We make cordless garden tools and sell them through dealers and DIY chains.
We now need a robotic lawn mower that works inside our buried boundary wire, for owners who already have our batteries.

1. Volume is 30,000 a year. Factory cost must stay under 160 euros, battery included.
2. It cuts 180 mm wide. The owner can set the cutting height from 25 to 50 mm at least, in steps no coarser than 10 mm.
3. It runs on our 20 V, 5 Ah pack (18 V nominal, 90 Wh) for 2.5 hours at an average draw of 35 W. The pack is 78 mm wide, 114 mm long and 67 mm high, and slides onto our four-blade terminal block. The owner removes it without tools.
4. It charges at our dock (21 V, 1.5 A). The dock's two pins are 66 mm apart, with their undersides 122 mm above the lawn. They enter level and reach 55 mm behind the mower's front.
5. It climbs a 30% slope.
6. It fits a shelter 620 mm long, 430 mm wide and 290 mm high, and weighs at most 11 kg with its pack.
7. It is built to IEC 60335-2-107. Blade tips stay at least 80 mm inside the body's sides. The blades stop within 2 s of the mower being lifted or a stop control on top being pressed.
8. It senses an obstacle that pushes with 30 N from any level direction.
9. It stays outdoors all season in sun and rain and is hosed clean: IP45.
10. The owner renews the cutting edges with an ordinary screwdriver.
11. Our works has sheet-metal, machining, die-casting, plastics, rubber and electronics lines, a paint shop and assembly. Local suppliers offer forging, powder metal, springs, plating and toolmaking, and we buy motors and standard parts worldwide.

## Design

**What the slope and the pack allow**

At the 11 kg limit the mower weighs 108 N. A 30% slope takes 31 N of that, and I allow 0.15 of the load on the ground, 15.5 N, for rolling in grass. Two driven wheels of 100 mm radius then need 46.5 × 0.1 / 2 = 2.3 Nm each.

The pack gives 90 / 35 = 2.6 hours, so there is little to spare. That rules out heavy cutting gear and a fast drive. At 30 rpm the mower moves at 0.31 m/s.

**Two driven wheels, and where the pack goes**

Four driven wheels would grip better, but they need two more gearmotors and bridges, which the 160 euro aim won't bear. Two rear wheels drive and steer, and two free casters carry the nose.

Each gearmotor is 93 mm long. Placed on the axle line, the pair would leave 22 mm between them, just where a 78 mm pack has to slide in from behind. Ahead of them, only 107 mm would remain before the cutter's well, and the pack is 114 mm long. So each motor lies 63 mm ahead of its axle and drives it through 28 and 56 teeth of module 1.5.

The gear pair also settles the torque. The wheel gets 3.4 Nm rated and 11.8 Nm peak. Without the 2:1 stage the same motor would give 1.7 Nm, less than the slope needs.

At peak, the tooth force is 11.8 / 0.042 = 281 N, or 281 / (8 × 1.5 × 0.35) = 67 MPa at the pinion's roots. Sintered steel, good for over 100 MPa in lasting bending, suits that and the 60,000 pairs a year. Both gears are pressed on one level, with their holes formed by core rods.

The 12 mm stainless axle runs in two 6001 bearings, 24 mm apart. With 54 N at the tyre's middle, 61 mm from the inner bearing, the outer one carries 54 × 61 / 24 = 137 N. The teeth add up to 281 / 0.94 × 13 / 24 = 162 N, still light work beside its static rating of about 2,360 N. Cross pins of 5 mm carry the torque. In double shear the wheel's pin sees 11,800 / 12 / 19.6 = 50 MPa.

Left and right drives use the same parts, so one set of moulds serves both sides.

**Cutting 180 mm on a small power budget**

A rigid bar would put its whole mass into a stone. Three loose blades of about 2.6 g swing back instead. They hang at 64 mm radius on a 148 mm disc, and their tips reach 90 mm. At 2,800 rpm the tips move at 26 m/s, and each blade pulls outward with 0.0026 × 0.0715 × 293² = 16 N.

A 60 W brushless motor (0.2 Nm) drives the disc directly. A belt would add bearings and losses. The blades are stamped from stainless 420, hardened and ground. Each is held by one cross-recess screw.

**Setting the height by hand**

A powered lift would be a fourth motor with its own driver, so the cost aim decides for a knob. It turns a sleeve with a 45 mm lead, which raises the whole motor cup. Each 40 degrees gives 5 mm, and 320 degrees covers 20 to 60 mm.

The cutter unit weighs about 0.9 kg by estimate, so its 9 N try to turn the knob with 9 × 45 / 2π = 64 Nmm. The detent's ball, pressed by at least 7 N at 28 mm radius, holds about 200 Nmm. Two keys stop the cup from turning, and a 70 mm wiper closes the gap round it.

**A dry box under a loose shell**

A separate bumper would sense only the front. Instead the whole shell floats 5 mm on four rubber posts, and a magnet over a three-axis Hall sensor reports the direction of a push. The posts together give about 1 mm for 4 N, an estimate, so full float takes 20 N.

The knob, keypad and stop button belong to the box below and look up through an opening in the shell, so the shell moves freely round them.

The box is a tub and lid in PP-GF30, closed by fourteen screws up to 90 mm apart. Its silicone seal is squeezed from 3 to 2.4 mm; how far the lid bows between screws has still to be worked out. Two membrane vents let it breathe.

**Casters that also feel a lift**

About 40% of the estimated 9.5 kg rests on the nose, and one caster may take it all: 37 N, taken as 40 N, with 25 N of drag at the lawn. Where the 8 mm stem enters its bush, (25 × 106.5 + 40 × 21) / 50.3 gives 70 MPa, against 520 MPa for the drawn rod. When the mower is lifted the stems drop 8 mm, and a magnet leaves a Hall switch.

**Meeting the dock**

Two funnels in the nose lead the pins onto sprung bronze leaves whose crests stand 124 mm above the lawn. The pins press them down 2 mm, with roughly 3 × 110,000 × 0.146 / 24³ × 2 = 7 N.

**Moulds for 30,000 a year**

This volume pays for steel moulds, so the body, chassis and wheels are injection moulded, with drafted and even walls.

- ASA is used for the hood, rim, nose and controls, which face the sun.
- PP is used for the shell, wheels and charging block, for cost and toughness.
- PA6-GF30 is used for the gear cases, motor cup and disc.
- Acetal is used for the height sleeve and the casters' bushes, which run without grease.

The tub needs side slides for the drive seats and a rear slide for the battery bay. Tyres, posts and vent caps are pressed in EPDM. The cutter's hub is turned from aluminium.

**Bought parts and leads**

Motors, pack, terminal block, bearings, shaft seals, Hall sensors, main switch and screws are bought. The main board lies over the rear axle. A front board picks up the boundary wire, and a display board sits under the keypad. The charging leads enter the tub through rubber glands. The cutter's lead has slack for 40 mm of travel, and the lid's leads lie in loops so that it lifts before they are unplugged.

**Building and opening it**

Each drive is built on the bench and goes in with its gear case still open. Its four case screws are driven through 22 mm holes in the large gear. Then come the gear covers, casters, cutter, boards and lid, and after them the guard, hub and disc from below. Flap and wheels follow, then the shell on its posts. The charging block goes on after it with two screws, so the shell comes off without cutting or unplugging its leads. The pack slides in last.

**Check against the needs**

- **Cost:** not costed; parts, moulds and labour must be priced before release. The hand knob, two driven wheels and common drive parts serve it.
- **Volume:** the processes suit 30,000 a year.
- **Cut:** met, 180 mm wide and 20 to 60 mm high in 5 mm steps, where 25 to 50 mm in 10 mm steps would do. The scale has marks but no figures.
- **Pack and run time:** the pack fits and comes out by hand. The run time is to be tested: 2.5 hours at 35 W take 87.5 of the 90 Wh, which leaves almost no reserve. The charging line's diode also keeps a few tenths of the dock's 21 V from the five cells, which need all of it to be full. A circuit without that drop must replace it, and the draw must fall to leave a reserve.
- **Dock:** pitch and height met. The pins pass the leaves' crests by only about 4 mm, so contact at the end of docking is to be tested, as is wear.
- **Slope:** torque met on a straight climb, 2.3 of 3.4 Nm. In a turn one wheel may need 4.7 Nm for a moment, within its peak. Grip on wet grass is to be tested: the rear tyres must pass on roughly half their load, and need deeper lugs if they slip.
- **Size:** met, 546 × 385 × 258 mm in a shelter of 620 × 430 × 290 mm.
- **Mass:** met by estimate, 9.5 of 11 kg.
- **Blade distance:** met, about 100 mm, or 95 mm with the shell pushed in, against the 80 mm needed.
- **Blade stop:** missed when only the tail or one front corner is lifted. A raised tail doesn't drop the casters; the case is left to a tilt sensor on the main board and is to be tested. As that sensor must let a 30% slope pass, it misses a tail held up by less than 17 degrees. The design can't be released until a lift is sensed at the tail itself and brakes the cutter, whether the mower is held by its shell or by the box. What moves there in both cases, and where its sensor sits, has still to be worked out; the model doesn't have it. The button and a full lift, which brakes the cutter after 0.1 s, are to be tested. At a lift of one front corner the controller waits 2 s, so that short hollows don't stop the mower. That uses up all the time allowed, so the wait must be cut to 1 s. The cutter's turning parts have about 0.0004 kgm² by estimate, and the motor's rated torque stops them in 0.0004 × 293 / 0.2 = 0.6 s, which makes 2.6 s in all now and 1.6 s with the shorter wait. The braking time has to be measured before release. In 1 s the mower covers 0.3 m, so longer hollows would then stop it.
- **IEC 60335-2-107:** to be tested.
- **Obstacle:** missed at the tyres, for a sideways push near the tail and for a low push from behind. The tyres stand out beyond the shell and take a push unfelt, so the shell must also cover their outer sides before its mould is made; the shelter leaves 430 - 385 = 45 mm of width for that. A sideways push near the tail mostly turns the shell about the sensor in the nose, which may then feel little, so a second sensor at the tail must report it. At the back the shell ends about 140 mm above the lawn. Anything lower meets the tyres or the battery flap, which don't move with the shell, and isn't felt. The shell's tail must reach lower there and still let the flap open and the pack out. The cover's shape, its hold on the wheel arch and its room for the float have still to be worked out, as have the second sensor's place, its magnet's hold on the shell and the lower tail; the model has none of them. Elsewhere the shell needs 20 N by estimate, to be tested. At full speed the float absorbs only 0.05 of 0.46 J. The stops take the rest, at an estimated 65 to 80 N.
- **IP45 and sun:** missed at the battery bay, otherwise to be tested. The battery flap has no gasket; a visor sheds the rain, but the bay may get damp and a hose can wet its live blades. The flap must get a gasket, which the model lacks, and the PP shell a grade stabilised against sunlight.
- **Cutting edges:** met, one screw each.

design.py (build123d, millimetres) builds the pieces and their assembly, and ends with product, the parts list, where each made piece names the folder of its shop programs. Its other words: bodies: what moves as one, the first standing still; joins: how the copies of a body hold; joints: a tree, each at 0 in the pose drawn; after: joints that move first; holds_by: the pair that keeps a setting, or hand, or load; lifted: off the floor for this move; stops: copies that meet at the end of a range; couples: gears, screws, belts and cables; followers: pushed along until they touch; rolls: how it runs on the floor; springs: their two ends; cables: drawn only; order: each copy with the way it comes from, and how far; show: about six seconds of the product at work; comes_out: pulls right out; along: threaded on before the wire is fixed; flexes: a piece that bends as the hinge; limbs: a latch, tab or flap that bends as part of its piece; yearly: how many are made in a year; spec: the ratings, loads, sizes and flows of such a product; turn: leaves its place by turning; lead: screwed in along its way; aside: pushed off its place meanwhile; drives: what moves each axis; tools: tool points with their payload. Part 1 of 4:

FILE: design.py
"""Robotic lawn mower, 20 V, 180 mm cut. x forward, y to its left, z up; the origin is on the lawn under the rear axle."""

import functools
import math

from build123d import *


# ---- Axes
WHEEL_R = 99  # over the lugs; the height of the rear axle
CUT_X = 182  # cutter and height knob, ahead of the axle
CUT, CUT_LOW, CUT_HIGH = 30, 20, 60  # cutting height as set, and its range
SWIVEL = (306, 107)  # caster stems
TRAIL, CASTER_R, CASTER_DROP = 21, 44, 8
FLOAT = 5  # the shell gives way by this much

# ---- Shell: character lines, one row a station from the nose round to the tail
SKIN = 2.8  # wall of shell and hood
SKIRT_Z = 50
# foot, fender edge, fender root, cheek, cheek root, belt
SHELL_LINES = [
    [(418, 0, 32), (417.5, 0, 38), (417, 0, 44), (414.5, 0, 76), (412, 0, 98), (406, 0, 124)],
    [(414, 58, 32), (413.5, 58, 38), (413, 58, 44), (410.5, 55, 76), (408, 52, 98), (403, 44, 124)],
    [(401, 118, 32), (400.5, 118, 38), (400, 117, 44), (398.5, 108, 74), (398, 97, 92), (396, 82, 127)],
    [(392, 148, 32), (391.5, 147.5, 38), (391, 147, 44), (385, 141, 78), (383, 123, 98), (383, 108, 134)],
    [(377, 167, 31), (376.5, 166.5, 37), (376, 166, 43), (367, 161, 85), (362, 141, 108), (362, 129, 142)],
    [(352, 176, 30), (352, 175.5, 35), (353, 174.5, 41), (346, 169, 100), (339, 151, 121), (338, 142, 150)],
    [(329, 180, 30), (332, 178.5, 50), (337, 174.5, 52), (329, 171, 111), (322, 156, 130), (319, 149, 156)],
    [(313, 183, 30), (318, 180, 66), (323, 174, 69), (313, 171.5, 120), (307, 159, 137), (303, 152, 161)],
    [(296, 186, 30), (301, 182, 76), (304, 174.5, 80), (296, 171, 129), (291, 161, 143), (287, 154, 166)],
    [(270, 189, 30), (272, 184.5, 82), (274, 175.5, 87), (270, 170, 141), (267, 163, 151), (264, 157, 173)],
    [(235, 192, 30), (236, 187, 89), (237, 176.5, 96), (237, 168, 156), (235, 165, 164), (233, 160, 182)],
    [(195, 193, 30), (195, 188, 98), (198, 177, 105), (205, 166.5, 171), (205, 164.5, 179), (204, 161.5, 191)],
    [(152, 194, 30), (161, 188, 106), (169, 176.5, 112), (183, 166, 171), (183, 163.5, 184), (182, 160.5, 198)],
    [(114, 193, 38), (142, 187.5, 119), (153, 175, 125), (168, 164.5, 173), (168, 161.5, 188), (167, 158, 203)],
    [(90, 190, 70), (128, 185.5, 138), (143, 171, 145), (156, 161, 179), (156, 157.5, 193), (155, 154, 207)],
    [(79, 184.5, 118), (113, 181.5, 163), (132, 163, 170), (143, 154, 188), (144, 151, 199), (144, 148, 210)],
    [(68, 180.5, 152), (96, 177.5, 186), (119, 152, 194), (126, 146, 201), (129, 142.5, 207), (131, 139.5, 213)],
    [(50, 177, 173), (73, 174, 200), (101, 143, 209), (105, 139.5, 212), (108, 136.5, 215), (111, 134, 220)],
    [(25, 175.5, 183), (37, 172, 209), (61, 139, 221), (62, 135.5, 223), (63, 132.5, 226), (64, 130, 230)],
    [(-4, 175, 184), (0, 171, 214), (12, 138, 228), (12, 134.5, 230), (13, 131.5, 233), (13, 129, 237)],
    [(-42, 175, 172), (-36, 170, 217), (-29, 136, 230), (-28, 132.5, 232), (-28, 129.5, 234), (-27, 127, 238)],
    [(-81, 172, 145), (-70, 164, 218), (-59, 127, 229), (-58, 123.5, 231), (-57, 121, 233), (-56, 118, 237)],
    [(-108, 157, 130), (-95, 147, 217), (-81, 111, 228), (-79, 108.5, 230), (-77, 106, 232), (-75, 104, 236)],
    [(-121, 117, 125), (-110, 111, 216), (-97, 81, 226), (-94, 79.5, 228), (-92, 78, 230), (-90, 76, 234)],
    [(-128, 60, 125), (-119, 58, 215), (-108, 42, 224), (-105, 41.5, 226), (-102, 41, 228), (-100, 40, 232)],
    [(-130, 0, 125), (-122, 0, 215), (-111, 0, 224), (-108, 0, 226), (-105, 0, 228), (-103, 0, 232)],
]
SHELL_BLENDS = [2, 4, 5, 14]  # how far each crease is rounded
# the belt line in side view (x, z): hood and rim stand on it
BELT = [(-150, 223), (-103, 232), (-56, 237), (0, 237.5), (64, 230), (120, 217), (182, 198), (264, 173), (338, 150), (396, 127), (440, 106)]
ARCH_FRONT = [(98, SKIRT_Z), (106, 73), (109, 96)]
ARCH = [(109, 96), (102.5, 137), (80.5, 173), (47, 197), (10, 207), (-20, 206), (-48, 199), (-75, 184), (-99, 160)]
TAIL_EDGE = [(-99, 160), (-160, 120)]
DECK_OPENING = [(-70, 0), (-68, 62, 14), (-36, 80, 20), (186, 80, 8), (200, 114, 6), (262, 114, 4), (268, 139, 4), (322, 137, 6), (337, 126, 6),
                (337, 100, 6), (358, 76, 4), (430, 76)]
HOOD_SCREWS = [(165, 141), (214, 138), (349, 113)]
RIM_SCREWS = [(-81, 30), (-20, 104), (95, 111)]  # the hood holds the rim's front down
SEAT_CUP, SEAT_HOLE = 8.7, 4.5  # 1.2 of room round each boss and 1 round its screw take up the unlike shrinkage of shell and covers
REAR_SINK = 0.4  # the short rear screws are sunk, to bite two diameters deep
NOSE_SCREW, NOSE_LUG_Z, NOSE_LUG_Y = (376, 100), 98, 88
NOSE_STOP_LOW, NOSE_STOP_HIGH, CORNER_BOSS = (382.4, 117), (387.4, 141), (365, 159, 52)  # ribs behind its legs (x, y) and brow (x, z)
POSTS = [(245, 130, 103), (-55, 103, 155)]  # the foot of each pair
POST_SEAT = 5  # from there down to the screw's head
POST_L, POST_INSERT = 67, (10, 2, 7, 11)  # the inserts at its ends: across flats, height of the hexagon, shank, length
LIMITER_X, LIMITER_D = 298, 12  # the hood's peg, which carries the bump magnet
LIMITER_DRAIN = 3  # a slot lets the rain out of the ring round it
REAR_LIMITER, LIMITER_TOP = (22, 101), 241  # two pegs on the lid keep the shell from slewing into the tyres

# ---- Hood: foot, shoulder, crest, lip, root of the lip
HOOD_LINES = [
    [(410, 0, 114), (397, 0, 163), (371, 0, 189), (358, 0, 191), (349, 0, 185)],
    [(407, 45, 115), (394, 45, 163), (367, 40, 189), (355, 34, 190.5), (346, 31, 185)],
    [(399, 82, 120), (384, 83, 163.5), (357, 74, 190), (348, 63, 190.5), (340, 57, 184.5)],
    [(385, 110, 128), (367, 109, 165), (341, 98, 193), (335, 81, 193.5), (330, 69, 186.5)],
    [(364.5, 130.5, 136), (346, 125, 168), (317, 116, 197), (314, 89, 199), (312, 76, 191)],
    [(334.5, 147, 146), (320, 136, 173), (292, 125, 202), (290, 94, 204.5), (289, 81, 197)],
    [(297, 156, 157), (287, 143, 182), (264, 129, 208), (262, 97, 211), (262, 85, 204)],
    [(259, 160.5, 168), (250, 147, 194), (236, 131, 214), (234, 98, 217.5), (234, 86, 210)],
    [(221, 163.5, 180), (210, 150, 204), (202, 132, 221), (203, 98, 225), (203, 86, 217)],
    [(190, 164.5, 190), (180, 149, 211), (174, 129, 226.5), (176, 97, 230), (178, 85, 222)],
    [(165, 161, 198), (159, 144, 218), (156, 124, 231), (160, 95, 233), (164, 83, 225)],
    [(143, 151, 205), (140, 137, 224), (141, 119, 235), (149, 92, 236), (155, 81, 228)],
    [(122, 137, 211), (123, 126, 230), (130, 111, 237), (142, 87, 238), (150, 77, 230)],
    [(113, 112, 213), (118, 106, 231), (125, 96, 238), (138, 78, 239), (147, 70, 231)],
    [(110, 60, 213), (116, 58, 231), (123, 54, 238), (136, 46, 239), (146, 42, 231)],
    [(110, 0, 213), (116, 0, 231), (123, 0, 238), (136, 0, 239), (146, 0, 231)],
]
HOOD_BLENDS, HOOD_GATE = [2, 2.5, 1.5], 401.2  # a small flat on its front takes the gate
PANEL_AT, PANEL_FALL, PANEL_R = (282, 209), 16.7, 540  # the patterned panel: a point on its crown, its slope and its camber
PANEL_OUTLINE = [(208, 0), (208, 104), (262, 104), (318, 96), (342, 84), (358, 52), (363, 0)]
SCALE_PITCH, SCALE_DEPTH = (8, 10), 0.5  # the moulded scales
BADGE_X, BADGE = 324, (34, 66, 0.5)

# ---- Rim: foot, outer edge, inner edge, foot of the inner wall; a foot without a height stands on the belt line
RIM_LINES = [
    [(288, 0, 203), (276, 0, 215), (263, 0, 217.5), (260, 0, 198)],
    [(281, 42, 203), (270, 36, 215.5), (257, 31, 218.5), (254, 30, 199)],
    [(264, 73, 205), (254, 63, 217.5), (243, 54, 220.5), (241, 52, 201)],
    [(237, 96, 208), (229, 84, 222), (222, 72, 224.5), (221, 69, 204)],
    [(203, 111, 211), (199, 95, 229.5), (195, 80, 231), (194, 77, 209)],
    [(168, 123, 212), (166, 100, 237), (164, 84, 238), (164, 81, 215)],
    [(130, 133), (130, 103, 244), (130, 86, 244), (130, 83, 221)],
    [(92, 131), (90, 104, 250), (90, 87, 250), (90, 84, 228)],
    [(50, 129), (50, 104, 253), (50, 88, 253), (50, 85, 235)],
    [(10, 128), (10, 103, 253), (10, 88, 253), (10, 85, 240)],
    [(-27, 126), (-25, 99, 252), (-22, 86, 252.5), (-21, 84, 241)],
    [(-58, 116), (-50, 89, 251), (-43, 78, 251.5), (-42, 76, 240)],
    [(-81, 94), (-66, 68, 250), (-57, 61, 250.5), (-55, 60, 239.5)],
    [(-93, 65), (-74, 49, 249), (-64, 47, 249.5), (-62, 46, 239)],
    [(-97, 50), (-77, 43, 248), (-66, 42, 248.5), (-64, 41, 239)],
    [(-99, 38), (-84, 35, 243.5), (-66, 35, 244), (-65, 35, 238.5)],
    [(-101, 22), (-87, 21, 242.5), (-68, 21, 243), (-67, 21, 238.5)],
    [(-102, 0), (-88, 0, 242.5), (-69, 0, 243), (-68, 0, 238.5)],
]
RIM_BLENDS, RIM_WALL, RIM_GATE = [1.5, 1.5], 2.2, 286.2  # the gate's flat lies under the hood
HOOD_LIP = 1.6  # the hood's lip on the rim is cut back so far to a blunt edge
RIM_LAND = 0.8  # its outer edge ends in an upright land
SEAM = 0.3  # gap between neighbouring covers
SEAM_LINE = (0.8, 0.5)  # width and depth of a moulded seam

# ---- Nose and charging block
NOSE_AXIS_X = 17  # its faces are curved about an upright axis here
NOSE_FACE = [(418, 40), (413.5, 76), (411, 100), (400, 152)]  # (x, z) on the centre line
NOSE_BACK = [(405, 40), (393, 92), (388, 152)]
NOSE_EDGE = [(0, 146), (58, 145, 14), (78, 127, 6), (121, SKIRT_Z)]  # (y, z)
NOSE_MOUTH = [(112, SKIRT_Z), (100, 72, 8), (54, 97, 7)]
NOSE_WALL = 2.2
SLOT_MOUTH = [(7, 105, 7), (54, 105, 8), (74, 118, 7), (71, 128, 5), (54, 142, 8), (7, 142, 7)]
SLOT_THROAT = [(15, 111, 5), (52, 111, 6), (62, 118, 5), (61, 126, 4), (51, 135, 6), (15, 135, 5)]
TEETH, TOOTH_PITCH, TOOTH_W = 7, 29, 12
NOSE_FLOOR, TOOTH_RIB = 3.2, 1.6  # the floor that the teeth hang on, and the ribs over them
BLOCK_X, BLOCK_Y, BLOCK_Z = (326, 381), 63, (100, 135)
BLOCK_SCREW, BLOCK_TOP = (365, 69.5), 166
BLOCK_STEPS, BLOCK_CHANNEL = [(362, 387, 14, 55, 75), (371, 386, 18, 51, 68)], (355, 6, 116)  # its pockets (x, x, y, y, floor); the leads' channel (x, y, roof)
CONTACT_AT, CONTACT_T, CONTACT_W = (338, 33, 115), 0.5, 14
CONTACT_RUNS, CONTACT_BEND = [(16, 0), (16, 30), (10, -25)], 2  # length and slope of the leaf's foot, ramp and lead-in
CONTACT_HEEL, CONTACT_TAB = 4, (4.8, 8, 1)  # the foot behind its screw; width, height and bend of the DIN 46244 push-on tab 4.8 x 0.5
PRESS, TIGHT, GLUE = 0.08, 0.2, 0.1  # a moulded seat is so much under a knurled or captive part, under a seal, and over a glued part
SLIP = 0.1  # and so much over a part that is pushed in by hand
FOAM, FOAM_GAP = 2, 1.4  # the gaskets of closed-cell foam, free and fitted
SHUT_OFF = 4  # degrees of lean on the open edges where the halves of a mould shut on each other
COVE, THIN_COVE, ROOT = 1.4, 1, 0.7  # inside corners of the mouldings: between walls of 2.5 to 3, between thinner ones, and at ribs and bosses
PILOT = {2.2: 1.7, 2.9: 2.3, 3.5: 2.8, 4.2: 3.3}  # holes for thread-forming screws

# ---- Chassis and lid
WALL, JOINT_Z = 2.8, 160  # the lid meets the chassis at this height
REAR_X, SIDE_Y = -50, 86
TUB = [(REAR_X, SIDE_Y, 8), (104, SIDE_Y, 10), (120, 94, 14), (252, 94, 30), (318, 73, 14)]
LOW_Z, HIGH_Z, WELL_Z = 66, 110, 90  # undersides of the rear floor, the front floor and the box round the cutter
FLOOR = [(-70, LOW_Z), (86, LOW_Z, 10), (100, HIGH_Z, 8), (340, HIGH_Z), (340, 200), (-70, 200)]
RAIL_Y, RAIL = 62, [(8, LOW_Z + 0.5), (44, LOW_Z - 3), (88, LOW_Z - 3, 10), (103, HIGH_Z + 1), (103, 130), (8, 130)]  # a skid under each gearmotor
NICHE, NICHE_Z, NICHE_BOSS = (-27, 47.1, 76), 100, (-42, 61)  # left of the bay: its front, its sides and its roof
WELL_BOX = [(128, 58, 14), (278, 58, 14)]
BAY_X, BAY_Y, BAY_Z, SPRUE_X = (-78, 39), 47, (36, 112), 0
ARM = [(258.5, 100.5), (296, 92, 12), (321, 92, 14.9), (321, 122, 14.9), (303, 122, 12), (258.5, 134)]
FRONT_EAR = [(229, 91), (261, 87), (261, 147, 15), (229, 147, 15)]
REAR_EAR = [(-34, 80), (-34, 129, 6), (-72, 129, 10), (-72, 92, 8), (-49, 80)]
LID_SCREWS = [(REAR_X - 7.5, 45), (-20, SIDE_Y + 7.5), (66, SIDE_Y + 7.5), (150, 101.5), (212, 101.5), (287.5, 90.5), (325.5, 40)]
TONGUE, SEAL_H, SEAL_NUBS, NUB_D = 4, 3, 16, 4.4  # the nubs hold the seal in the lid's groove
LID_TOP = JOINT_Z + TONGUE + 0.8 * SEAL_H + WALL
LID_EAR = [(277, 80), (312, 70), (312, 114, 5), (277, 114, 5)]  # it holds a lift sensor over its caster
LEAD_D, GLANDS = 3.6, [(304, 12, HIGH_Z), (236, 76, LID_TOP)]  # charging leads; leads of the lift sensors
VENTS, VENT_GROOVE, MEMBRANE = [(-25, -68), (-11, 68)], (2, 0.8), (15.4, 0.3)
SWITCH_AT = (-66, 80)  # y, z on the rear wall
BOARD_Z, MAIN_BOARD = 130, (-30, 112, 70)
MAIN_SCREWS = [(-23, 36), (30, 36), (106, 20), (106, 62)]
FRONT_BOARD_Z, FRONT_BOARD = 146, (276, 308, 64)
FRONT_SCREWS = [(284, 40)]
BOARD_T = 1.6
PLUGS = {"battery": (-19, -60), "thermistor": (-20, -48), "switch": (33, -63), "charge": (46, -62), "front": (84, -63),
         "left wheel": (102, -41), "right wheel": (102, 41), "cutter": (102, 0), "keypad": (-4, 14),
         "left stop": (-23, 20), "right stop": (-23, -20), "main": (300, -22), "rain": (281, 0), "left lift": (282, 55), "right lift": (282, -55),
         "bump": (281, 28), "display": (27, 0)}
TERMINAL_X, TERMINAL_Y, TERMINAL_Z, LATCH_X, LATCH_TRAVEL = 12, 22, 119, -8, 4
PACK_X, PACK_Y, PACK_Z, PACK_TONGUE = (-84, 30), 39, (40, 86, 107), 30
TERMINAL_BLADES = (-10.5, -3.5, 3.5, 10.5)  # plus, thermistor, code, minus
FLAP_PIN, FLAP_PIN_D = (-88, 118), 3  # x, z
FLAP_Y, FLAP_LUGS = 50.5, ((51, 54.5), (-63, -59.5))
FLAP_OPEN, FLAP_EDGE = 100, [(-44.5, 44), (-59, 62), (-59, 105.4), (-74, 106.3), (-82, 113)]
FLAP_WIRE, FLAP_COIL, FLAP_COILS, FLAP_PITCH, FLAP_BEND = 0.7, 3, 8, 0.75, 1.6  # its torsion spring: wire, coil radius, whole turns, pitch, radius of the tangs
FLAP_LEGS = [(-93.4, 100, -44), (-68, 112.2, -40)]  # x and z of the bend in each leg, and y of its tip
CATCH_X, CATCH_W, CATCH_Z = (-54.5, -47.5), 8, 33.3  # the slot in the flap's lip, and the width and tip of the nib that snaps into it
CATCH_ROOT, CATCH_Y, CATCH_SLIT, CATCH_BEND = -75, 20, 1.5, 3  # a tongue between two slits gives way from here by so many degrees
VISOR, VISOR_Z = [(-96, 64, 3), (-78, 76.6, 3), (REAR_X + 2, 77)], 126.2  # it sheds the rain behind the flap
DECK_Z, PLINTH_Z, PLINTH_X = 228, 236, (100, 116)
CONSOLE = [(-47, 66, 10), (CUT_X + 66, 66, 65.5)]
GUTTER = (8, 2.5, 26)  # in the deck: width, depth and inner end
RAIN_AT = (254, 5.5)

# ---- Wheel drives, drawn along z from the gear case's floor
DRIVE_Y = 104  # the gearmotor's face, from the centre line
MODULE, PINION_TEETH, GEAR_TEETH = 1.5, 28, 56
MOTOR_X = MODULE * (PINION_TEETH + GEAR_TEETH) / 2
GEARMOTOR_D, GEARBOX_L, MOTOR_L, GEARMOTOR_PCD = 42, 46, 47, 35
CASE_R, CASE_FLOOR, CASE_H, CASE_WALL = (48.5, 32), 3, 21, 3
CASE_SCREWS, GEAR_HOLES = [(-21, 21), (21, 21)], (22, 25)  # the screws are driven through the gear's four holes: diameter, and radius of their circle
COVER_SCREWS = [(-37, 36), (45, 41.5), (98.5, 0)]
AXLE_D, BEARING_D, BEARING_W = 12, 28, 8  # 6001
BEARING_Z, PINION_Z, GEAR_Z, GEAR_W, SEAL_Z = (-4, 20), 7, 9, 8, 29
AXLE_PINS, AXLE_END, COLLAR_D, SHOULDER_D = (GEAR_Z + GEAR_W / 2, 46), 70, 15, 17
PIN_D, PIN_L, PIN_HOLES = 5, 30, (5, 5.1)  # the gear's pin is pressed in; the wheel's is pushed in by hand, and the wheel shuts it in
AXLE_STEPS = [(AXLE_D, BEARING_Z[0], BEARING_Z[0] + BEARING_W), (SHOULDER_D, BEARING_Z[0] + BEARING_W, GEAR_Z), (COLLAR_D, GEAR_Z, BEARING_Z[1]),
              (AXLE_D, BEARING_Z[1], AXLE_END)]
WAVE_WASHER = (23, 27.6, 0.3, 1.4)  # bore, outside, sheet and working height
AXLE_THREAD = (5, 4.2, 12, 17)  # thread, tap drill, and their depths
TYRE_Z, TYRE_R, RIM_R, STRETCH = (39, 83), 89, 78.5, 1.2  # pulled onto the rim, the tyre grows by 1 mm at its lugs
TYRE_KEY_Z = (TYRE_Z[0] + 4, TYRE_Z[0] + 20)  # the rim's keys lie in closed pockets, so the tyre can neither turn nor walk off
LUGS, LUG_PHASE, SPOKES, SPOKE_PHASE = 24, 3.7, 5, 9

# ---- Casters, drawn from the point on the lawn under the stem
ROD_D, ROD_BEND, ROD_SIDE, ROD_RUN_Z, ROD_TOP = 8, 10, 39, 97, 149
CASTER_W, CASTER_COVER_R, CASTER_SCREW_R = 42, 39.7, 21
GATE_FLAT = 0.5  # a flat on the cover's edge keeps the gate's scar off the wheel
SOCKET_D, SOCKET_TOP, STEM_CAP_Z, PUSH_WASHER_T = 24, 154, 142, 1.3
BUSH_SCREW = 23  # behind the stem; a Hall switch's screw lies as far from its face
SENSOR_W, SENSOR_T = 8, 3

# ---- Cutter, heights above the blades; those of the sleeve and the knob are above the lawn
CUT_R, BLADE, BLADE_PIVOT_R = 90, (36, 18, 0.6), 64
DISC_R, DISC_Z, HUB_D, HUB_PCD = 74, 1.2, 44, 33
HUB_Z, HUB_SPIGOT, GUARD_Z, CUP_Z = (7.7, 17.7), (16, 2.3), 24, 26.5
SHAFT_END, END_SCREW = 9, (4.5, 9.2, 10)  # the hub is drawn up against the shaft's end: the screw's hole, countersink and thread length
BLADE_PAD = (53, 17, 0.4)  # sunk round each pivot: where it starts, half its width, its depth
GUARD_FRONT = [(103, 0), (100, 26, 30), (87, 45, 20), (67, 67, 40), (51, 83, 14), (46, 100, 12)]
GUARD_TEETH, COMB_Y, COMB_Z = [(102, 5), (101, 16), (97.5, 27), (91.5, 37), (85, 46), (50, 86), (47, 96)], 105.5, 7
GUARD_RIBS = [(70.5, 63.5), (58, 76)]  # inside its front wall, as behind each tooth
CUTTER_MOTOR, CUTTER_PCD, CUTTER_SHAFT = (52, 58), 40, 8
CUP_R, CUP_H, CUP_FLOOR, KEY_Z, WINDOW_Z = 35, 126, 3, (53, 72), (62, 75)
LEAD, STARTS, THREAD_DEPTH, THREAD_ROOT, FLANK = 45, 6, 3, 4.5, 27
SLEEVE_Z, LUG_Z, SLEEVE_ROOF = 160, 166, 213
SLOT_LEAN = 3  # the cavity shuts on the core in a slot over each lug
LUG_ANGLES = (90, 200, 320)  # uneven, so that sleeve and cup screw together in one way only
STEP, DETENT_R = 5, 28  # mm of height a click
KNOB_KEY = [(-6, -5, 1.5), (6, -5, 1.5), (6, 5, 4), (-6, 5, 1.5)]  # the knob goes on one way only
KNOB_R, KNOB_Z, LOBES, LOBE_PHASE = 46, (231.5, 256), 5, -49
RING_R, RING_SCREW_R = 65, 39

# ---- Keypad and stop button
KEYPAD_X, KEYPAD_Y, KEYPAD_TOP = (-3, 91), 62, 249.5
KEYPAD_SCREWS = [(4.2, 54.8), (83.8, 54.8)]
KEYS = [(36, 37), (52, 37), (68, 37)]
OVERLAY, FILM = [(19, 50, 2), (87.5, 50, 17)], 0.2
DISPLAY, KEY_D = (21, 53), 13  # the film spans each key's hole
DISPLAY_X, DISPLAY_BOARD, DISPLAY_Z = 52, (14, 80, 46), 239.5
DISPLAY_SCREWS = [(20, 40), (75, 22)]
STOP = [(-42, 57, 11), (-6, 57, 3)]
STOP_Z, STOP_TRAVEL, APRON_Z = (239, 258), 3, 243
STOP_SPRING, STOP_COIL, STOP_WIRE = (-25, 24), 8.4, 0.6
STOP_MAGNET = (4, 2)  # 9.5 mT at its switch with the button up, 18 mT after 1.7 mm, 38 mT with it down
STOP_GUIDE, GUIDE_D, GUIDE_TOP = (STOP_SPRING[0], 35.5), 10, 252.5  # two pegs keep the button from tipping fore and aft

# ---- Main switch, as sold
ROCKER_SWITCH_L = 21  # rim length, in front of the panel
ROCKER_SWITCH_W = 15  # rim width
ROCKER_SWITCH_RIM = 2  # rim thickness
ROCKER_SWITCH_CUT_L = 19.2  # cut-out length
ROCKER_SWITCH_CUT_W = 13  # cut-out width
ROCKER_SWITCH_PANEL_MIN = 0.8  # thinnest panel
ROCKER_SWITCH_PANEL_MAX = 2.5  # thickest panel
ROCKER_SWITCH_DEPTH = 12.5  # body depth behind the panel's front, without the tabs
ROCKER_SWITCH_TILT = 10  # tilt of the rocker to either side
ROCKER_SWITCH_TAB_W = 4.8  # width of the push-on tabs
ROCKER_SWITCH_TAB_L = 7.5  # length of the tabs
ROCKER_SWITCH_TABS = [[0, 0], [7, 0]]  # tabs' places, x and y


# ======== Shapes that the pieces are built from
def tan(degrees):
    return math.tan(math.radians(degrees))


def polar(r, degrees):
    return r * math.cos(math.radians(degrees)), r * math.sin(math.radians(degrees))


def pairs(spots):
    """Each spot (x, y, ...) and its mirror image across the centre line."""
    return [(x, side * y, *more) for x, y, *more in spots for side in (1, -1)]


def both(half):
    """A whole outline from its left half, which runs from one end to the other."""
    half = [p for p in half if p[1]]
    return half + [(x, -y, *r) for x, y, *r in half[::-1]]


def across(half):
    """The same for an outline (y, z) in front view."""
    return [(y, z, *r) for z, y, *r in both([(z, y, *r) for y, z, *r in half])]


def oblong(x0, x1, y0, y1, r=0):
    return [(x0, y0, r), (x1, y0, r), (x1, y1, r), (x0, y1, r)]


def contour(corners, z=0, grow=0, least=0.3):
    """The closed wire through corners (x, y) or (x, y, radius), set outward by grow; no radius shrinks under the least."""
    spots = [Vector(c[0], c[1], z) for c in corners]
    hand = math.copysign(1, sum(a.X * b.Y - a.Y * b.X for a, b in zip(spots, spots[1:] + spots[:1])))
    turns = []
    for k, spot in enumerate(spots):
        into, out = (spot - spots[k - 1]).normalized(), (spots[(k + 1) % len(spots)] - spot).normalized()
        tip = spot + Vector(into.Y + out.Y, -into.X - out.X) * (hand * grow / (1 + into.dot(out)))
        r = corners[k][2] if len(corners[k]) > 2 else 0
        if r:
            r = max(r + grow * hand * math.copysign(1, into.cross(out).Z), least)
            half = math.acos(into.dot(out)) / 2
            turns.append([tip - into * (r * math.tan(half)), tip + (out - into).normalized() * (r / math.cos(half) - r),
                          tip + out * (r * math.tan(half))])
        else:
            turns.append([tip])
    edges = []
    for turn, after in zip(turns, turns[1:] + turns[:1]):
        edges += [Edge.make_three_point_arc(*turn)] if len(turn) == 3 else []
        edges += [Edge.make_line(turn[-1], after[0])] if (turn[-1] - after[0]).length > 1e-6 else []
    return Wire(edges)


def slab(corners, z0, z1, draft=1.0, grow=0, on=Plane.XY):
    """An outline drawn at z0 and carried to z1, narrowing by the draft."""
    if not draft:
        return Solid.extrude(Face(on * contour(corners, z0, grow)), on.z_dir * (z1 - z0))
    return Solid.make_loft([on * contour(corners, z0, grow), on * contour(corners, z1, grow - tan(draft) * abs(z1 - z0))], ruled=True)


def peg(x, y, z0, z1, d, draft=1.0, on=Plane.XY):
    """A boss or a core pin of diameter d at z0, narrowing toward z1."""
    base = Plane(on.from_local_coords((x, y, z0)), on.x_dir, on.z_dir * math.copysign(1, z1 - z0))
    return Solid.make_cone(d / 2, d / 2 - tan(draft) * abs(z1 - z0), abs(z1 - z0), base) if draft else Solid.make_cylinder(d / 2, abs(z1 - z0), base)


def pilot(x, y, z0, z1, screw, on=Plane.XY):
    """The cored hole of a thread-forming screw, from its mouth at z0."""
    return peg(x, y, z0, z1, PILOT[screw] + tan(0.55) * abs(z1 - z0), 0.55, on)


def lead_in(z, d, way=1):
    """The chamfer at the mouth of a bore on the z axis, which opens upward or, with way -1, downward."""
    return peg(0, 0, z + way * 0.1, z - way * 0.6, d + 1.2, 45)


def hexagon(x, y, flats):
    return [(x + dx, y + dy) for dx, dy in (polar(flats / math.sqrt(3), a) for a in range(0, 360, 60))]


def lathed(profile, axis=Axis.Z):
    """A profile (r, z) or (r, z, radius) revolved about z."""
    return Solid.revolve(Face(Plane.XZ * contour(profile)), 360, axis)


def sideways(profile, y0=-250, y1=250):
    """A side view (x, z) carried across from y0 to y1."""
    return slab(profile, -y1, -y0, 0, on=Plane.XZ)


def brick(x0, x1, y0, y1, z0, z1):
    return Solid.make_box(abs(x1 - x0), abs(y1 - y0), abs(z1 - z0), Plane((min(x0, x1), min(y0, y1), min(z0, z1))))


def turned(shapes, count, first=0):
    """Copies of the shapes at even steps about z."""
    return [s.rotate(Axis.Z, first + 360 * k / count) for k in range(count) for s in shapes]


def flipped(shapes):
    """The shapes and their mirror images on the right side."""
    return [*shapes, *(s.mirror(Plane.XZ) for s in shapes)]


def cut(*shapes):
    add(list(shapes), mode=Mode.SUBTRACT)


def creases(shape, way=-1):
    """The sharp inside corners of a shape or, with way 1, its sharp outside edges."""
    beside = {}
    for face in shape.faces():
        for edge in face.edges():
            beside.setdefault(edge, []).append((edge, face))
    turn = lambda edge, face, _, next_face: face.normal_at(edge @ 0.5).cross(next_face.normal_at(edge @ 0.5)).dot(edge % 0.5)
    return ShapeList(two[0][0] for two in beside.values() if len(two) == 2 and way * turn(*two[0], *two[1]) > 0.6)


def at_heights(*heights):
    """Picks the edges that run level at one of these heights."""
    return lambda edge: any(all(abs((edge @ t).Z - z) < 0.02 for t in (0, 0.5, 1)) for z in heights)


def within(x0, x1, y, z0, z1):
    """Picks the edges whose middles lie in a box, y to each side."""
    return lambda edge: x0 < (edge @ 0.5).X < x1 and abs((edge @ 0.5).Y) < y and z0 < (edge @ 0.5).Z < z1


def cove(builder, r, where):
    """Rounds those of a piece's inside corners that are picked."""
    fillet(creases(builder.part).filter_by(where), r)


def coved(wall, *others):
    """Walls joined, with the corners between them rounded."""
    joined = wall.solid().fuse(*others).solid()
    return joined.fillet(COVE, creases(joined))


def eased(core, r, where):
    """A core with the edges rounded that form a moulding's inside corners."""
    return core.fillet(r, creases(core, 1).filter_by(where))


def other(p):
    return Vector(p.X, -p.Y, p.Z)


def neighbours(line):
    return zip([other(line[1]), *line[:-1]], line, [*line[1:], other(line[-2])])


def poles(table):
    """The columns of a table as control points of splines that run through its points."""
    lines = [[Vector(*row[k]) for row in table] for k in range(len(table[0]))]
    return [[p - (a - p * 2 + b) / 6 for a, p, b in neighbours(line)] for line in lines]


def inward(lines, wall):
    """The same lines, a wall's thickness under the surface that they span."""
    out = []
    for k, line in enumerate(lines):
        moved = []
        for i, (a, p, b) in enumerate(neighbours(line)):
            along = (b - p).normalized() + (p - a).normalized()
            normals = [along.cross(lines[j + 1][i] - lines[j][i]).normalized() for j in (max(k - 1, 0), min(k, len(lines) - 2))]
            moved.append(p - (normals[0] + normals[1]) * (wall / (1 + normals[0].dot(normals[1]))))
        out.append(moved)
    return out


def rounded(lines, blends):
    """Strips from line to line; each crease between two of them becomes a blend of three lines."""
    strips, last = [], lines[0]
    for before, line, after, size in zip(lines, lines[1:], lines[2:], blends):
        back = [min(size, 0.42 * (a - p).length, 0.42 * (b - p).length) for a, p, b in zip(before, line, after)]
        start, end = ([p + (q - p).normalized() * s for p, q, s in zip(line, side, back)] for side in (before, after))
        strips += [[last, start], [start, [(a + p * 2 + b) / 4 for a, p, b in zip(start, line, end)], end]]
        last = end
    return strips + [[last, lines[-1]]]


def spline(line):
    """The left half of a line round the mower; it crosses the centre line squarely."""
    first, last = Vector(line[0].X, line[1].Y / 3, line[0].Z), Vector(line[-1].X, line[-2].Y / 3, line[-1].Z)
    ends = [(line[0] * 2 + Vector(line[1].X, 0, line[1].Z)) / 3, (line[-1] * 2 + Vector(line[-2].X, 0, line[-2].Z)) / 3]
    points = [ends[0], ends[0] + Vector(0, first.Y, 0), *line[1:-1], ends[1] + Vector(0, last.Y, 0), ends[1]]
    return Edge.make_bspline(points, [0, 0, 0, *range(len(line)), *[len(line) - 1] * 3], 3)


def skin_faces(strips, caps=()):
    """Lofted strips, left and right, and flat caps on the level lines given."""
    faces = [f for strip in strips for f in Shell.make_loft([Wire([spline(line)]) for line in strip], ruled=len(strip) == 2).faces()]
    return flipped(faces) + [Face(Wire([spline(line), spline([other(p) for p in line])])) for line in caps]


def skinned(strips, caps=()):
    solid = Solid(Shell(skin_faces(strips, caps)))
    return solid if solid.volume > 0 else Solid(solid.wrapped.Reversed())


def sculpted(lines, blends, floor, roof):
    """The body inside character lines, closed by upright walls to two levels."""
    low, high = [Vector(p.X, p.Y, floor) for p in lines[0]], [Vector(p.X, p.Y, roof) for p in lines[-1]]
    return skinned([[low, lines[0]], *rounded(lines, blends), [lines[-1], high]], [low, high])


def longer(lines, by, end=-1):
    """The first or last strip, run on past its edge."""
    lines = list(lines)
    lines[end] = [p + (p - q).normalized() * by for p, q in zip(lines[end], lines[-2 if end else 1])]
    return lines


def belt_curve(lift=0):
    return Edge.make_spline([(x, -250, z + lift) for x, z in BELT])


@functools.cache
def belt(x):
    return belt_curve().intersect(Plane.YZ.offset(x)).vertices()[0].Z


def under_belt(lift=0):
    curve = belt_curve(lift)
    a, b = curve @ 0, curve @ 1
    return Solid.extrude(Face(Wire([curve, *Wire.make_polygon([b, (b.X, b.Y, -20), (a.X, a.Y, -20), a], close=False).edges()])), (0, 500, 0))


def crown(cover, x, y):
    """The point of a cover's outside above x, y, and its normal."""
    return max(cover.find_intersection_points(Axis((x, y, 0), (0, 0, 1))), key=lambda hit: hit[0].Z)


def hung(cover, x, y, z, d, wall=SKIN):
    """A boss of diameter d at z that rises into the middle of a cover's wall."""
    spot, normal = crown(cover, x, y)
    return peg(x, y, z, spot.Z + 3 * d, d, -0.55).split(Plane(spot - normal * (wall / 2), z_dir=normal), Keep.BOTTOM)


# ======== Shell, hood, rim and nose
def under_skirt(grow=0):
    """All that lies below the shell's edge in side view: skirt, wheel arch and tail."""
    at = lambda p: Vector(p[0] * (1 + grow / 100), -250, p[1] + grow)
    rest = Wire.make_polygon([*map(at, TAIL_EDGE), at((-250, TAIL_EDGE[1][1])), at((-250, -30)), at((520, -30)), at((520, SKIRT_Z)),
                              at(ARCH_FRONT[0])], close=False)
    return Solid.extrude(Face(Wire([Edge.make_three_point_arc(*map(at, ARCH_FRONT)), Edge.make_spline([*map(at, ARCH)]), *rest.edges()])),
                         (0, 500, 0))


def nose_opening(grow):
    (y0, z0, _), (y1, z1) = NOSE_EDGE[-2:]
    edge = [*NOSE_EDGE[:-1], (y1 + (y1 - y0) * 0.3, z1 + (z1 - z0) * 0.3)]
    return slab(across(edge), 378, 440, 0, grow, Plane.YZ)


@functools.cache
def shell_body(wall=0):
    lines = longer(poles(SHELL_LINES), 7)
    return sculpted(inward(lines, wall) if wall else lines, SHELL_BLENDS, 15 - wall, 260 + wall)


def post_socket(x, y, z, way):
    """It keeps a post's insert from turning with its screw."""
    return slab(hexagon(x, y, POST_INSERT[0] + 0.3), z, z + way * 3, -1)


def nose_ribs():
    """On the left: the rib that takes a knock from the nose's leg, the gusset of the nose's screw boss, and the boss in the corner."""
    (x, y), (bx, by, bz) = NOSE_STOP_LOW, CORNER_BOSS
    web = lambda x0, y, z: slab(oblong(x0, 410, y - 0.8, y + 0.8), z, 150, -0.55)
    stop = web(360, y, SKIRT_Z + 3) & sideways([(x - 4, SKIRT_Z), (410, SKIRT_Z), (410, 150), (x - 17, 150), (x - 10, 70)])
    return [stop - (nose_opening(SEAM + 0.3) & sideways([(x - 0.1, 30), (450, 30), (450, 70), (x + 0.3, 70)])), web(*NOSE_SCREW, NOSE_LUG_Z + 3),
            peg(bx, by, bz, 130, 6, -0.55) + slab(oblong(bx - 0.8, bx + 0.8, by, 190), bz + 2, 130, -0.55)]


def make_shell():
    with BuildPart() as shell:
        add(shell_body() & under_belt())
        cut(shell_body(SKIN) & under_belt(-SKIN))
        cut(under_skirt())
        cut(slab(both(DECK_OPENING), 110, 260, 0) & under_belt(5) - under_belt(-6))
        cut(nose_opening(SEAM + 0.3))
        cut(*[peg(x, y, belt(x) - 8, belt(x) + 4, LIMITER_D + 2 * FLOAT, 0) for x, y in pairs([REAR_LIMITER])])
        # cups for the posts' screws, and seats for the screws of hood, rim and nose
        seats = pairs(HOOD_SCREWS + RIM_SCREWS)
        below = [peg(x, y, z + POST_L - 1.6, belt(x) + 6, 18.2, -1) for x, y, z in pairs(POSTS)]
        below += [peg(x, y, screw_seat(x), belt(x) + 4, SEAT_CUP + 4.1, -1) for x, y in seats]
        below += [peg(x, y, NOSE_LUG_Z, belt(x) + 4, 8, -0.6) for x, y in pairs([NOSE_SCREW])]
        add(Compound(below) & under_belt(-SKIN / 2))
        add([rib & shell_body(SKIN / 2) & under_belt(-SKIN / 2) for rib in flipped(nose_ribs())])
        cut(*[peg(x, y, z + POST_L + SKIN, 260, 13.5, -1) for x, y, z in pairs(POSTS)],
            *[peg(x, y, screw_seat(x) + SKIN, 260, SEAT_CUP, -1) for x, y in seats])
        cut(*[peg(x, y, z + POST_L - 1, z + POST_L + 4, 5.5, 0) for x, y, z in pairs(POSTS)],
            *[post_socket(x, y, z + POST_L, -1) for x, y, z in pairs(POSTS)],
            *[pilot(x, y, z - 1, z + 12, 3.5) for x, y, z in pairs([CORNER_BOSS])],
            *[peg(x, y, screw_seat(x) - 1, screw_seat(x) + REAR_SINK, SEAT_CUP - 0.5, 0) for x, y in pairs(RIM_SCREWS[:1])],
            *[peg(x, y, screw_seat(x) - 1, belt(x) + 4, SEAT_HOLE, 0) for x, y in seats],
            *[pilot(x, y, NOSE_LUG_Z, NOSE_LUG_Z + 12, 3.5) for x, y in pairs([NOSE_SCREW])],
            *[peg(x, y, NOSE_LUG_Z + 15, belt(x) + 4, 3.6, -0.6) for x, y in pairs([NOSE_SCREW])])
    return shell.part


def screw_seat(x):
    return round(belt(x)) - 6


def rim_lines():
    return poles([[(*row[0][:2], row[0][2] if len(row[0]) > 2 else belt(row[0][0]) + 2 * SEAM + RIM_LAND), *row[1:]] for row in RIM_LINES])


def rim_sole():
    """The lower edge of the land."""
    return [p - Vector(0, 0, RIM_LAND) for p in rim_lines()[0]]


@functools.cache
def rim_band():
    outer, sole = rim_lines(), rim_sole()
    inner = inward(outer, RIM_WALL)
    for edge, end, near in ((sole, 0, 1), (outer[-1], -1, -2)):  # the inner face ends level with the outer
        inner[end] = [p + (q - p) * ((o.Z + 0.2 - p.Z) / (q.Z - p.Z)) for o, p, q in zip(edge, inner[end], inner[near])]
    return skinned([*rounded(outer, RIM_BLENDS), *rounded(inner, RIM_BLENDS), [outer[0], sole], [sole, inner[0]], [outer[-1], inner[-1]]])


@functools.cache
def rim_room(grow):
    """What the rim takes up, with all that it surrounds."""
    return sculpted(inward(longer(longer(rim_lines()[:2], 5, 0), 4), -grow), [], 150 - grow, 270 + grow)


def make_rim():
    with BuildPart() as rim:
        add(rim_band())
        cut(brick(RIM_GATE, 300, -50, 50, 190, 220))
        add([hung(rim_band(), x, y, screw_seat(x) + SKIN, 7.5, RIM_WALL) for x, y in pairs(RIM_SCREWS)])
        cut(*[pilot(x, y, screw_seat(x), crown(rim_band(), x, y)[0].Z - RIM_WALL - 1.4, 3.5) for x, y in pairs(RIM_SCREWS)])
    return rim.part


def panel_plane(sink=0):
    """Tangent to the crown of the hood's panel; x runs down the slope."""
    c, s = polar(1, PANEL_FALL)
    return Plane((PANEL_AT[0], 0, PANEL_AT[1]), (c, 0, -s), (s, 0, c)).offset(-sink)


def panel_drum(sink=0):
    crown = panel_plane(PANEL_R)
    return Solid.make_cylinder(PANEL_R - sink, 400, Plane(crown.origin - crown.x_dir * 200, -crown.z_dir, crown.x_dir))


@functools.cache
def hood_body(wall=0):
    lines = poles(HOOD_LINES)
    band = sculpted(inward(lines, wall) if wall else lines, HOOD_BLENDS, 100 - wall, 160 - wall)
    return band + (slab(both(PANEL_OUTLINE), 150 - wall, 250, 0, -wall) & panel_drum(wall))


def scales():
    """Rows of half hexagons, sunk into the panel round the rim and the badge."""
    step, wide = SCALE_PITCH
    groove = [(-2, -4.6), (1.4, -2.2), (1.4, 2.2), (-2, 4.6), (-2, 3.2), (0.2, 1.6), (0.2, -1.6), (-2, -3.2)]
    crown, found = panel_plane(), []
    for row in range(-5, 9):
        for column in range(-8, 9):
            y = (column + row % 2 / 2) * wide
            normal = crown.z_dir * math.sqrt(1 - (y / PANEL_R) ** 2) + Vector(0, y / PANEL_R, 0)
            spot = crown.origin + crown.x_dir * (row * step) + (normal - crown.z_dir) * PANEL_R
            inside = abs(y) < min(82 - 0.19 * (spot.X - 265), 58 + 1.1 * (338 - spot.X)) and spot.X < 348 - (y / 20) ** 2
            clear = math.hypot(spot.X - 186, y) > 103 and (abs(spot.X - BADGE_X) > BADGE[0] / 2 + 2 or abs(y) > BADGE[1] / 2 + 5)
            if inside and clear:
                found.append(Solid.extrude(Face(Plane(spot, crown.x_dir, normal) * contour(groove, -SCALE_DEPTH)), (0, 0, 1.5)))
    return found


def badge_plane():
    return panel_plane(1).shift_origin(panel_plane(1).from_local_coords(((BADGE_X - PANEL_AT[0]) / polar(1, PANEL_FALL)[0], 0, 0))).offset(-0.2)


def badge_outline(grow=0):
    return contour(oblong(-BADGE[0] / 2, BADGE[0] / 2, -BADGE[1] / 2, BADGE[1] / 2, 6), 0, grow)

def hood_ribs():
    """They carry a bump from the peg into the hood; the lengthwise one also backs the nose's brow"""
    (x, z), low, brow = NOSE_STOP_HIGH, LID_TOP + 9, NOSE_EDGE[0][1] + 1
    spine = slab(oblong(LIMITER_X, 420, -0.7, 0.7), z, 220,
                 -0.55) & sideways([(LIMITER_X, low), (350, low - 6), (x - 14, z), (x, z), (x + 0.2, brow), (420, brow), (420, 220),
                                    (LIMITER_X, 220)])
    return [rib & hood_body(SKIN / 2) for rib in (spine, slab(oblong(LIMITER_X - 0.9, LIMITER_X + 0.9, -80, 80), low, 220, -0.55))]


def make_hood():
    with BuildPart() as hood:
        add(hood_body())
        cut(hood_body(SKIN))
        cut(under_belt(SEAM / 2))
        cut(rim_room(SEAM))
        fillet(creases(hood.part), COVE)  # round the panel
        chamfer(hood.edges().filter_by(within(PANEL_AT[0] - 30, PANEL_AT[0], 70, PANEL_AT[1] - 1, PANEL_AT[1] + 5)), HOOD_LIP)
        cut(nose_opening(SEAM), brick(HOOD_GATE, 450, -50, 50, 100, 200))
        add([hung(hood_body(), x, y, screw_seat(x) + SKIN, 7.5) for x, y in pairs(HOOD_SCREWS)])
        add([hung(hood_body(), LIMITER_X, 0, LID_TOP + 1.5, LIMITER_D), *[hung(hood_body(), x, y, BLOCK_TOP, 7.5) for x, y in pairs([BLOCK_SCREW])]])
        add(hood_ribs())
        cove(hood, ROOT, lambda edge: within(LIMITER_X - 2, LIMITER_X + 2, 79, 190, 210)(edge) and abs(edge.center().Y) > LIMITER_D)
        cove(hood, ROOT, lambda edge: within(LIMITER_X + 7, 398, 2, 150, 210)(edge))
        cut(*[pilot(x, y, screw_seat(x), crown(hood_body(), x, y)[0].Z - 6, 3.5) for x, y in pairs(HOOD_SCREWS)],
            *[pilot(x, y, BLOCK_TOP, BLOCK_TOP + 14, 3.5) for x, y in pairs([BLOCK_SCREW])],
            peg(LIMITER_X, 0, LID_TOP + 1.5, LID_TOP + 4.5, 8 + GLUE, 0), peg(LIMITER_X, 0, LID_TOP + 4, 199, 7, 0.6))
        cut(Solid.extrude(Face(badge_plane() * badge_outline(SEAM)), (0, 0, 4)), *scales())
    return hood.part


def make_badge():
    with BuildPart() as badge:
        extrude(Face(badge_outline()), amount=BADGE[2], dir=(0, 0, 1))
    return badge.part


def nose_drum(profile, sink=0):
    """All that lies behind one of the nose's curved faces."""
    side = [(x - sink - NOSE_AXIS_X, z) for x, z in profile]
    ring = Solid.revolve(Face(Plane.XZ * contour([(250, side[0][1]), *side, (250, side[-1][1])])), 60, Axis.Z)
    return Pos(NOSE_AXIS_X, 0, 0) * ring.rotate(Axis.Z, -30)


def charging_slots(grow=0):
    """The two funnels that lead the dock's pins in."""
    lean = Plane((NOSE_FACE[2][0], 0, NOSE_FACE[2][1]), (-0.09, 1, 0), (1, 0.09, 0.21))
    onto = lambda corners, back: Wire(contour([(y, z - NOSE_FACE[2][1], r) for y, z, r in corners], -back, grow).moved(lean.location).edges())
    throat = onto(SLOT_THROAT, 11)
    rear = Wire(contour([(y, z - NOSE_FACE[2][1], r) for y, z, r in SLOT_THROAT], -11, grow - 0.4).moved(Pos(-22, 0, 0) * lean.location).edges())
    return flipped([Solid.make_loft([onto(SLOT_MOUTH, -1.8), throat, rear], ruled=True)])


def comb_teeth(wall=0):
    teeth = []
    for k in range(TEETH):
        y = (k - TEETH // 2) * TOOTH_PITCH
        sag = y * y / 640
        edge, top = TOOTH_W / 2 - wall, 100 - max(abs(y) - 54, 0) * 0.45 - wall
        bar = slab(oblong(y - edge, y + edge, SKIRT_Z - 0.25 + wall, top), 380 - sag, 422, 0.7, 0.3, Plane.YZ)
        levels = [(SKIRT_Z - 5, 417), (67, 417), (103, 410)]
        nose = lambda x: [(370, y - 7), (x - 2.6, y - 7), (x, y - 3), (x, y + 3), (x - 2.6, y + 7), (370, y + 7)]
        teeth.append(bar & Solid.make_loft([contour(nose(x - sag - wall), z) for z, x in levels], ruled=True))
    return teeth


def tooth_ribs(outline):
    """The teeth's cheeks run on as ribs, and carry a knock into the brow, the funnels and the screw lugs"""
    cheek, funnel = (TOOTH_W + TOOTH_RIB) / 2 - NOSE_WALL, SLOT_THROAT[2][1]
    tops = [(cheek, NOSE_EDGE[0][1]), (TOOTH_PITCH - cheek, funnel), (TOOTH_PITCH + cheek, funnel), (2 * TOOTH_PITCH - cheek, funnel),
            (NOSE_LUG_Y, NOSE_LUG_Z - 1)]
    room = slab(outline, 374, 425, 0.6, 0.25 - NOSE_WALL / 2, Plane.YZ).intersect(nose_drum(NOSE_FACE, NOSE_WALL / 2))[0]
    room = room.cut(nose_drum(NOSE_BACK), *charging_slots(NOSE_WALL / 2))
    ribs = [slab(oblong(y - TOOTH_RIB / 2, y + TOOTH_RIB / 2, SKIRT_Z, z), NOSE_FACE[2][0], 375, 0.55, on=Plane.YZ) for y, z in tops]
    return [rib & room for rib in flipped(ribs)]


def tooth_root(edge):
    """Picks the corners in which the teeth and their ribs meet the nose's floor."""
    floor = Wire.make_polygon([(y, z) for y, z, _ in NOSE_MOUTH[1:]] + [(0, NOSE_MOUTH[-1][1])], close=False)
    _, y, z = edge @ 0.5
    return abs((edge % 0.5).X) > 0.99 and floor.distance_to((abs(y), z, 0)) < NOSE_FLOOR + ROOT


def make_nose():
    outline = across(NOSE_EDGE + NOSE_MOUTH)
    with BuildPart() as nose:
        add(slab(outline, 375, 425, 0.6, 0.25, Plane.YZ) & nose_drum(NOSE_FACE))
        add(comb_teeth())
        cut(*charging_slots())
        inside = across(NOSE_EDGE + NOSE_MOUTH[:1] + [(y, z + NOSE_FLOOR - NOSE_WALL, r) for y, z, r in NOSE_MOUTH[1:]])
        room = slab(inside, 374, 425, 0.6, 0.25 - NOSE_WALL, Plane.YZ).intersect(nose_drum(NOSE_FACE, NOSE_WALL + 0.2))[0]
        cut(eased(room, THIN_COVE, within(390, 425, 90, 105, 150)).cut(*charging_slots(NOSE_WALL)))
        cut(*[core - slab(outline, 370, 425, -0.6, 0, Plane.YZ) for core in comb_teeth(NOSE_WALL)])  # the floor runs on over the hollow teeth
        cut(nose_drum(NOSE_BACK))
        cove(nose, ROOT, within(394, 425, 72, 101.5, 141.5))  # round the funnels
        add(tooth_ribs(outline))
        cove(nose, ROOT, tooth_root)
        x, y = NOSE_SCREW
        root = NOSE_LUG_Y
        lug = slab([(x - 6, y - 7, 4), (x + 4, root - 5), (401.2, root - 7), (398.2, root + 6), (391, root + 6), (x + 5, y + 5.5, 4),
                    (x - 6, y + 5.5, 4)], NOSE_LUG_Z - 4, NOSE_LUG_Z + 1, 0)
        add(flipped([lug & sideways([(x - 10, NOSE_LUG_Z - 0.1), (x + 40, NOSE_LUG_Z + 0.4), (x + 40, NOSE_LUG_Z - 3.2),
                                     (x - 10, NOSE_LUG_Z - 2.7)])]))
        gusset = slab(oblong(root - 1.1, root + 1.1, NOSE_LUG_Z - 16, NOSE_LUG_Z), 404, x, 0.6,
                      on=Plane.YZ) & sideways([(x + 5, NOSE_LUG_Z - 2), (404, NOSE_LUG_Z - 2), (404, NOSE_LUG_Z - 13)])
        add(flipped([gusset & nose_drum(NOSE_FACE, NOSE_WALL / 2)]))
        cut(*[peg(x, y, NOSE_LUG_Z - 4, NOSE_LUG_Z + 1, 3.9, 0) for x, y in pairs([NOSE_SCREW])])
    return nose.part


# ======== Chassis
def drive_plane(side):
    """The frame of a wheel drive: z points outward along the axle."""
    return Plane((0, side * DRIVE_Y, WHEEL_R), (1, 0, 0), (0, side, 0))


def niche(wall=0):
    return slab(oblong(REAR_X - 10, *NICHE, 2), LOW_Z - 2, NICHE_Z + wall, 1, wall)


@functools.cache
def tub(wall=0, r=0):
    """The chassis as a solid, or the room inside it; r rounds the edges of its floors."""
    plan = slab(both(TUB), JOINT_Z, LOW_Z - 5, 1, -wall)
    rail = slab(RAIL, -150, 150, 0, -wall, Plane.XZ) & slab(oblong(0, 120, RAIL_Y, 110), HIGH_Z + 6, LOW_Z - 5, 1, -wall)
    body, rail, well = (eased(part.solid(), r, lambda edge: edge.center().Z < HIGH_Z + WALL + 1) if r else part for part in (
            plan & slab(FLOOR, -150, 150, 0, -wall, Plane.XZ), plan & rail, slab(both(WELL_BOX), HIGH_Z + 2 * wall + 1, WELL_Z + wall, 2, -wall)))
    return body.fuse(*flipped([rail]), well) - niche(wall)


def bay_section(x, grow, lift=0):
    return Plane.YZ * contour(oblong(-BAY_Y, BAY_Y, BAY_Z[0] + lift, BAY_Z[1], 4), x, grow, COVE + 0.2)


def bay_room():
    """Less the two ribs that lead the pack's tongue onto the blades, and the two that it stops against."""
    room = Solid.make_loft([bay_section(BAY_X[0] - 1, -3), bay_section(25, -4), bay_section(BAY_X[1] - 3.5, -4.2, 6)], ruled=True)
    rib = lambda *ends: Solid.make_loft([Plane.YZ * contour(oblong(y0, y1, low, BAY_Z[1]), x) for x, y0, y1, low in ends], ruled=True)
    guide = rib((-45, PACK_TONGUE + 1.1, PACK_TONGUE + 2.7, 105), (BAY_X[1], PACK_TONGUE + 0.2, PACK_TONGUE + 3.6, 96))
    room = eased(room, COVE, lambda edge: edge.center().X > BAY_X[1] - 4)
    room = room.cut(*flipped([guide, rib((PACK_X[1] + 0.2, 19, 21, 62), (BAY_X[1], 18.8, 21.2, 58))])).solid()
    return eased(room, ROOT, lambda edge: edge.center().Z > PACK_Z[2] and PACK_TONGUE < abs(edge.center().Y) < PACK_TONGUE + 4)


def bay():
    """The battery bay: it is drafted up and down from the floor, and its mouth rearward from the wall."""
    plan = [(REAR_X + 2, -BAY_Y), (BAY_X[1], -BAY_Y + 0.6, 3), (BAY_X[1], BAY_Y - 0.6, 3), (REAR_X + 2, BAY_Y)]
    keel = sideways([(-60, BAY_Z[0] + 0.2), (26, BAY_Z[0] + 1), (45, BAY_Z[0] + 11), (45, 120), (-60, 120)])
    mouth = Solid.make_loft([bay_section(REAR_X + 2.4, 0.2), bay_section(BAY_X[0], -0.4)], ruled=True)
    floor = brick(REAR_X - 5, BAY_X[1] + 2, -BAY_Y - 2, BAY_Y + 2, LOW_Z, LOW_Z + WALL)
    wall = (slab(both(TUB), JOINT_Z, 20, 1) - slab(both(TUB), JOINT_Z, 20, 1, -WALL)) & brick(-60, 0, -BAY_Y - 2, BAY_Y + 2, 30, BAY_Z[1] + 2)
    upper, lower = slab(plan, LOW_Z + 1, BAY_Z[1] - 0.5, 0.6), slab(plan, LOW_Z + 1, BAY_Z[0], 0.6) & keel
    above, ahead = Plane.XY.offset(LOW_Z), Plane.YZ.offset(REAR_X + 2)
    joints = [coved(floor, lower).split(ahead, Keep.TOP), coved(mouth, wall).split(above, Keep.TOP),
              coved(upper, wall.split(above, Keep.TOP), floor.split(ahead, Keep.TOP))]
    return [mouth, *[joint - niche() for joint in joints]]


def terminal_outline(margin=0):
    """The opening for the terminal block in the bay's roof, and so much round it."""
    return oblong(LATCH_X - margin, TERMINAL_X + 9 + margin, -15 - margin, 15 + margin, 1.5 + margin / 2)


def lid_boss(x, y):
    """A screw boss that hangs outside the wall, drafted away from it for the slides and downward; and the pocket that cores its neck."""
    out = (Vector(x, y) - contour(both(TUB)).closest_points((x, y, 0))[0]).normalized()
    plane = Plane((x, y, 0), out, (0, 0, 1))
    boss = slab([(-9, -5), (4.6, -4.6, 4.4), (4.6, 4.6, 4.4), (-9, 5)], JOINT_Z, JOINT_Z - 14, 1, on=plane)
    return boss.split(Plane((x, y, JOINT_Z - 13), z_dir=(-0.02 * out.X, -0.02 * out.Y, 1)), Keep.TOP), slab(oblong(-7.3, -4, -2.4, 2.4, 0.8),
            JOINT_Z + 1, JOINT_Z - 10.4, 1, on=plane)


def bush_flange(grow=0):
    return contour([(15, 15, 14.9), (-13, 15, 12), (-16, 7, 3), (-BUSH_SCREW - 7, 7, 6.9), (-BUSH_SCREW - 7, -7, 6.9), (-16, -7, 3), (-13, -15, 12),
                    (15, -15, 14.9)], 0, grow)


def visor():
    back = VISOR[0][0] - 1
    return slab(both(VISOR), VISOR_Z - 1, VISOR_Z + 5, 0) & sideways([(REAR_X + 2, VISOR_Z), (back, VISOR_Z + 0.5), (back, VISOR_Z + 2.4),
                                                                     (REAR_X + 2, VISOR_Z + 3.4)])


def catch_nib():
    """The flap's lip rides over its back, and a pull of 12 N takes it off the 55 degree face again"""
    (back, front), lip, root = CATCH_X, BAY_Z[0] - 1.4, BAY_Z[0] + 1
    face = lambda z: (front - 0.05 + (z - lip) / tan(55), z)
    return sideways([(back + 0.5, root), (face(CATCH_Z)[0] - 1, CATCH_Z), face(CATCH_Z), face(root)], -CATCH_W / 2, CATCH_W / 2)
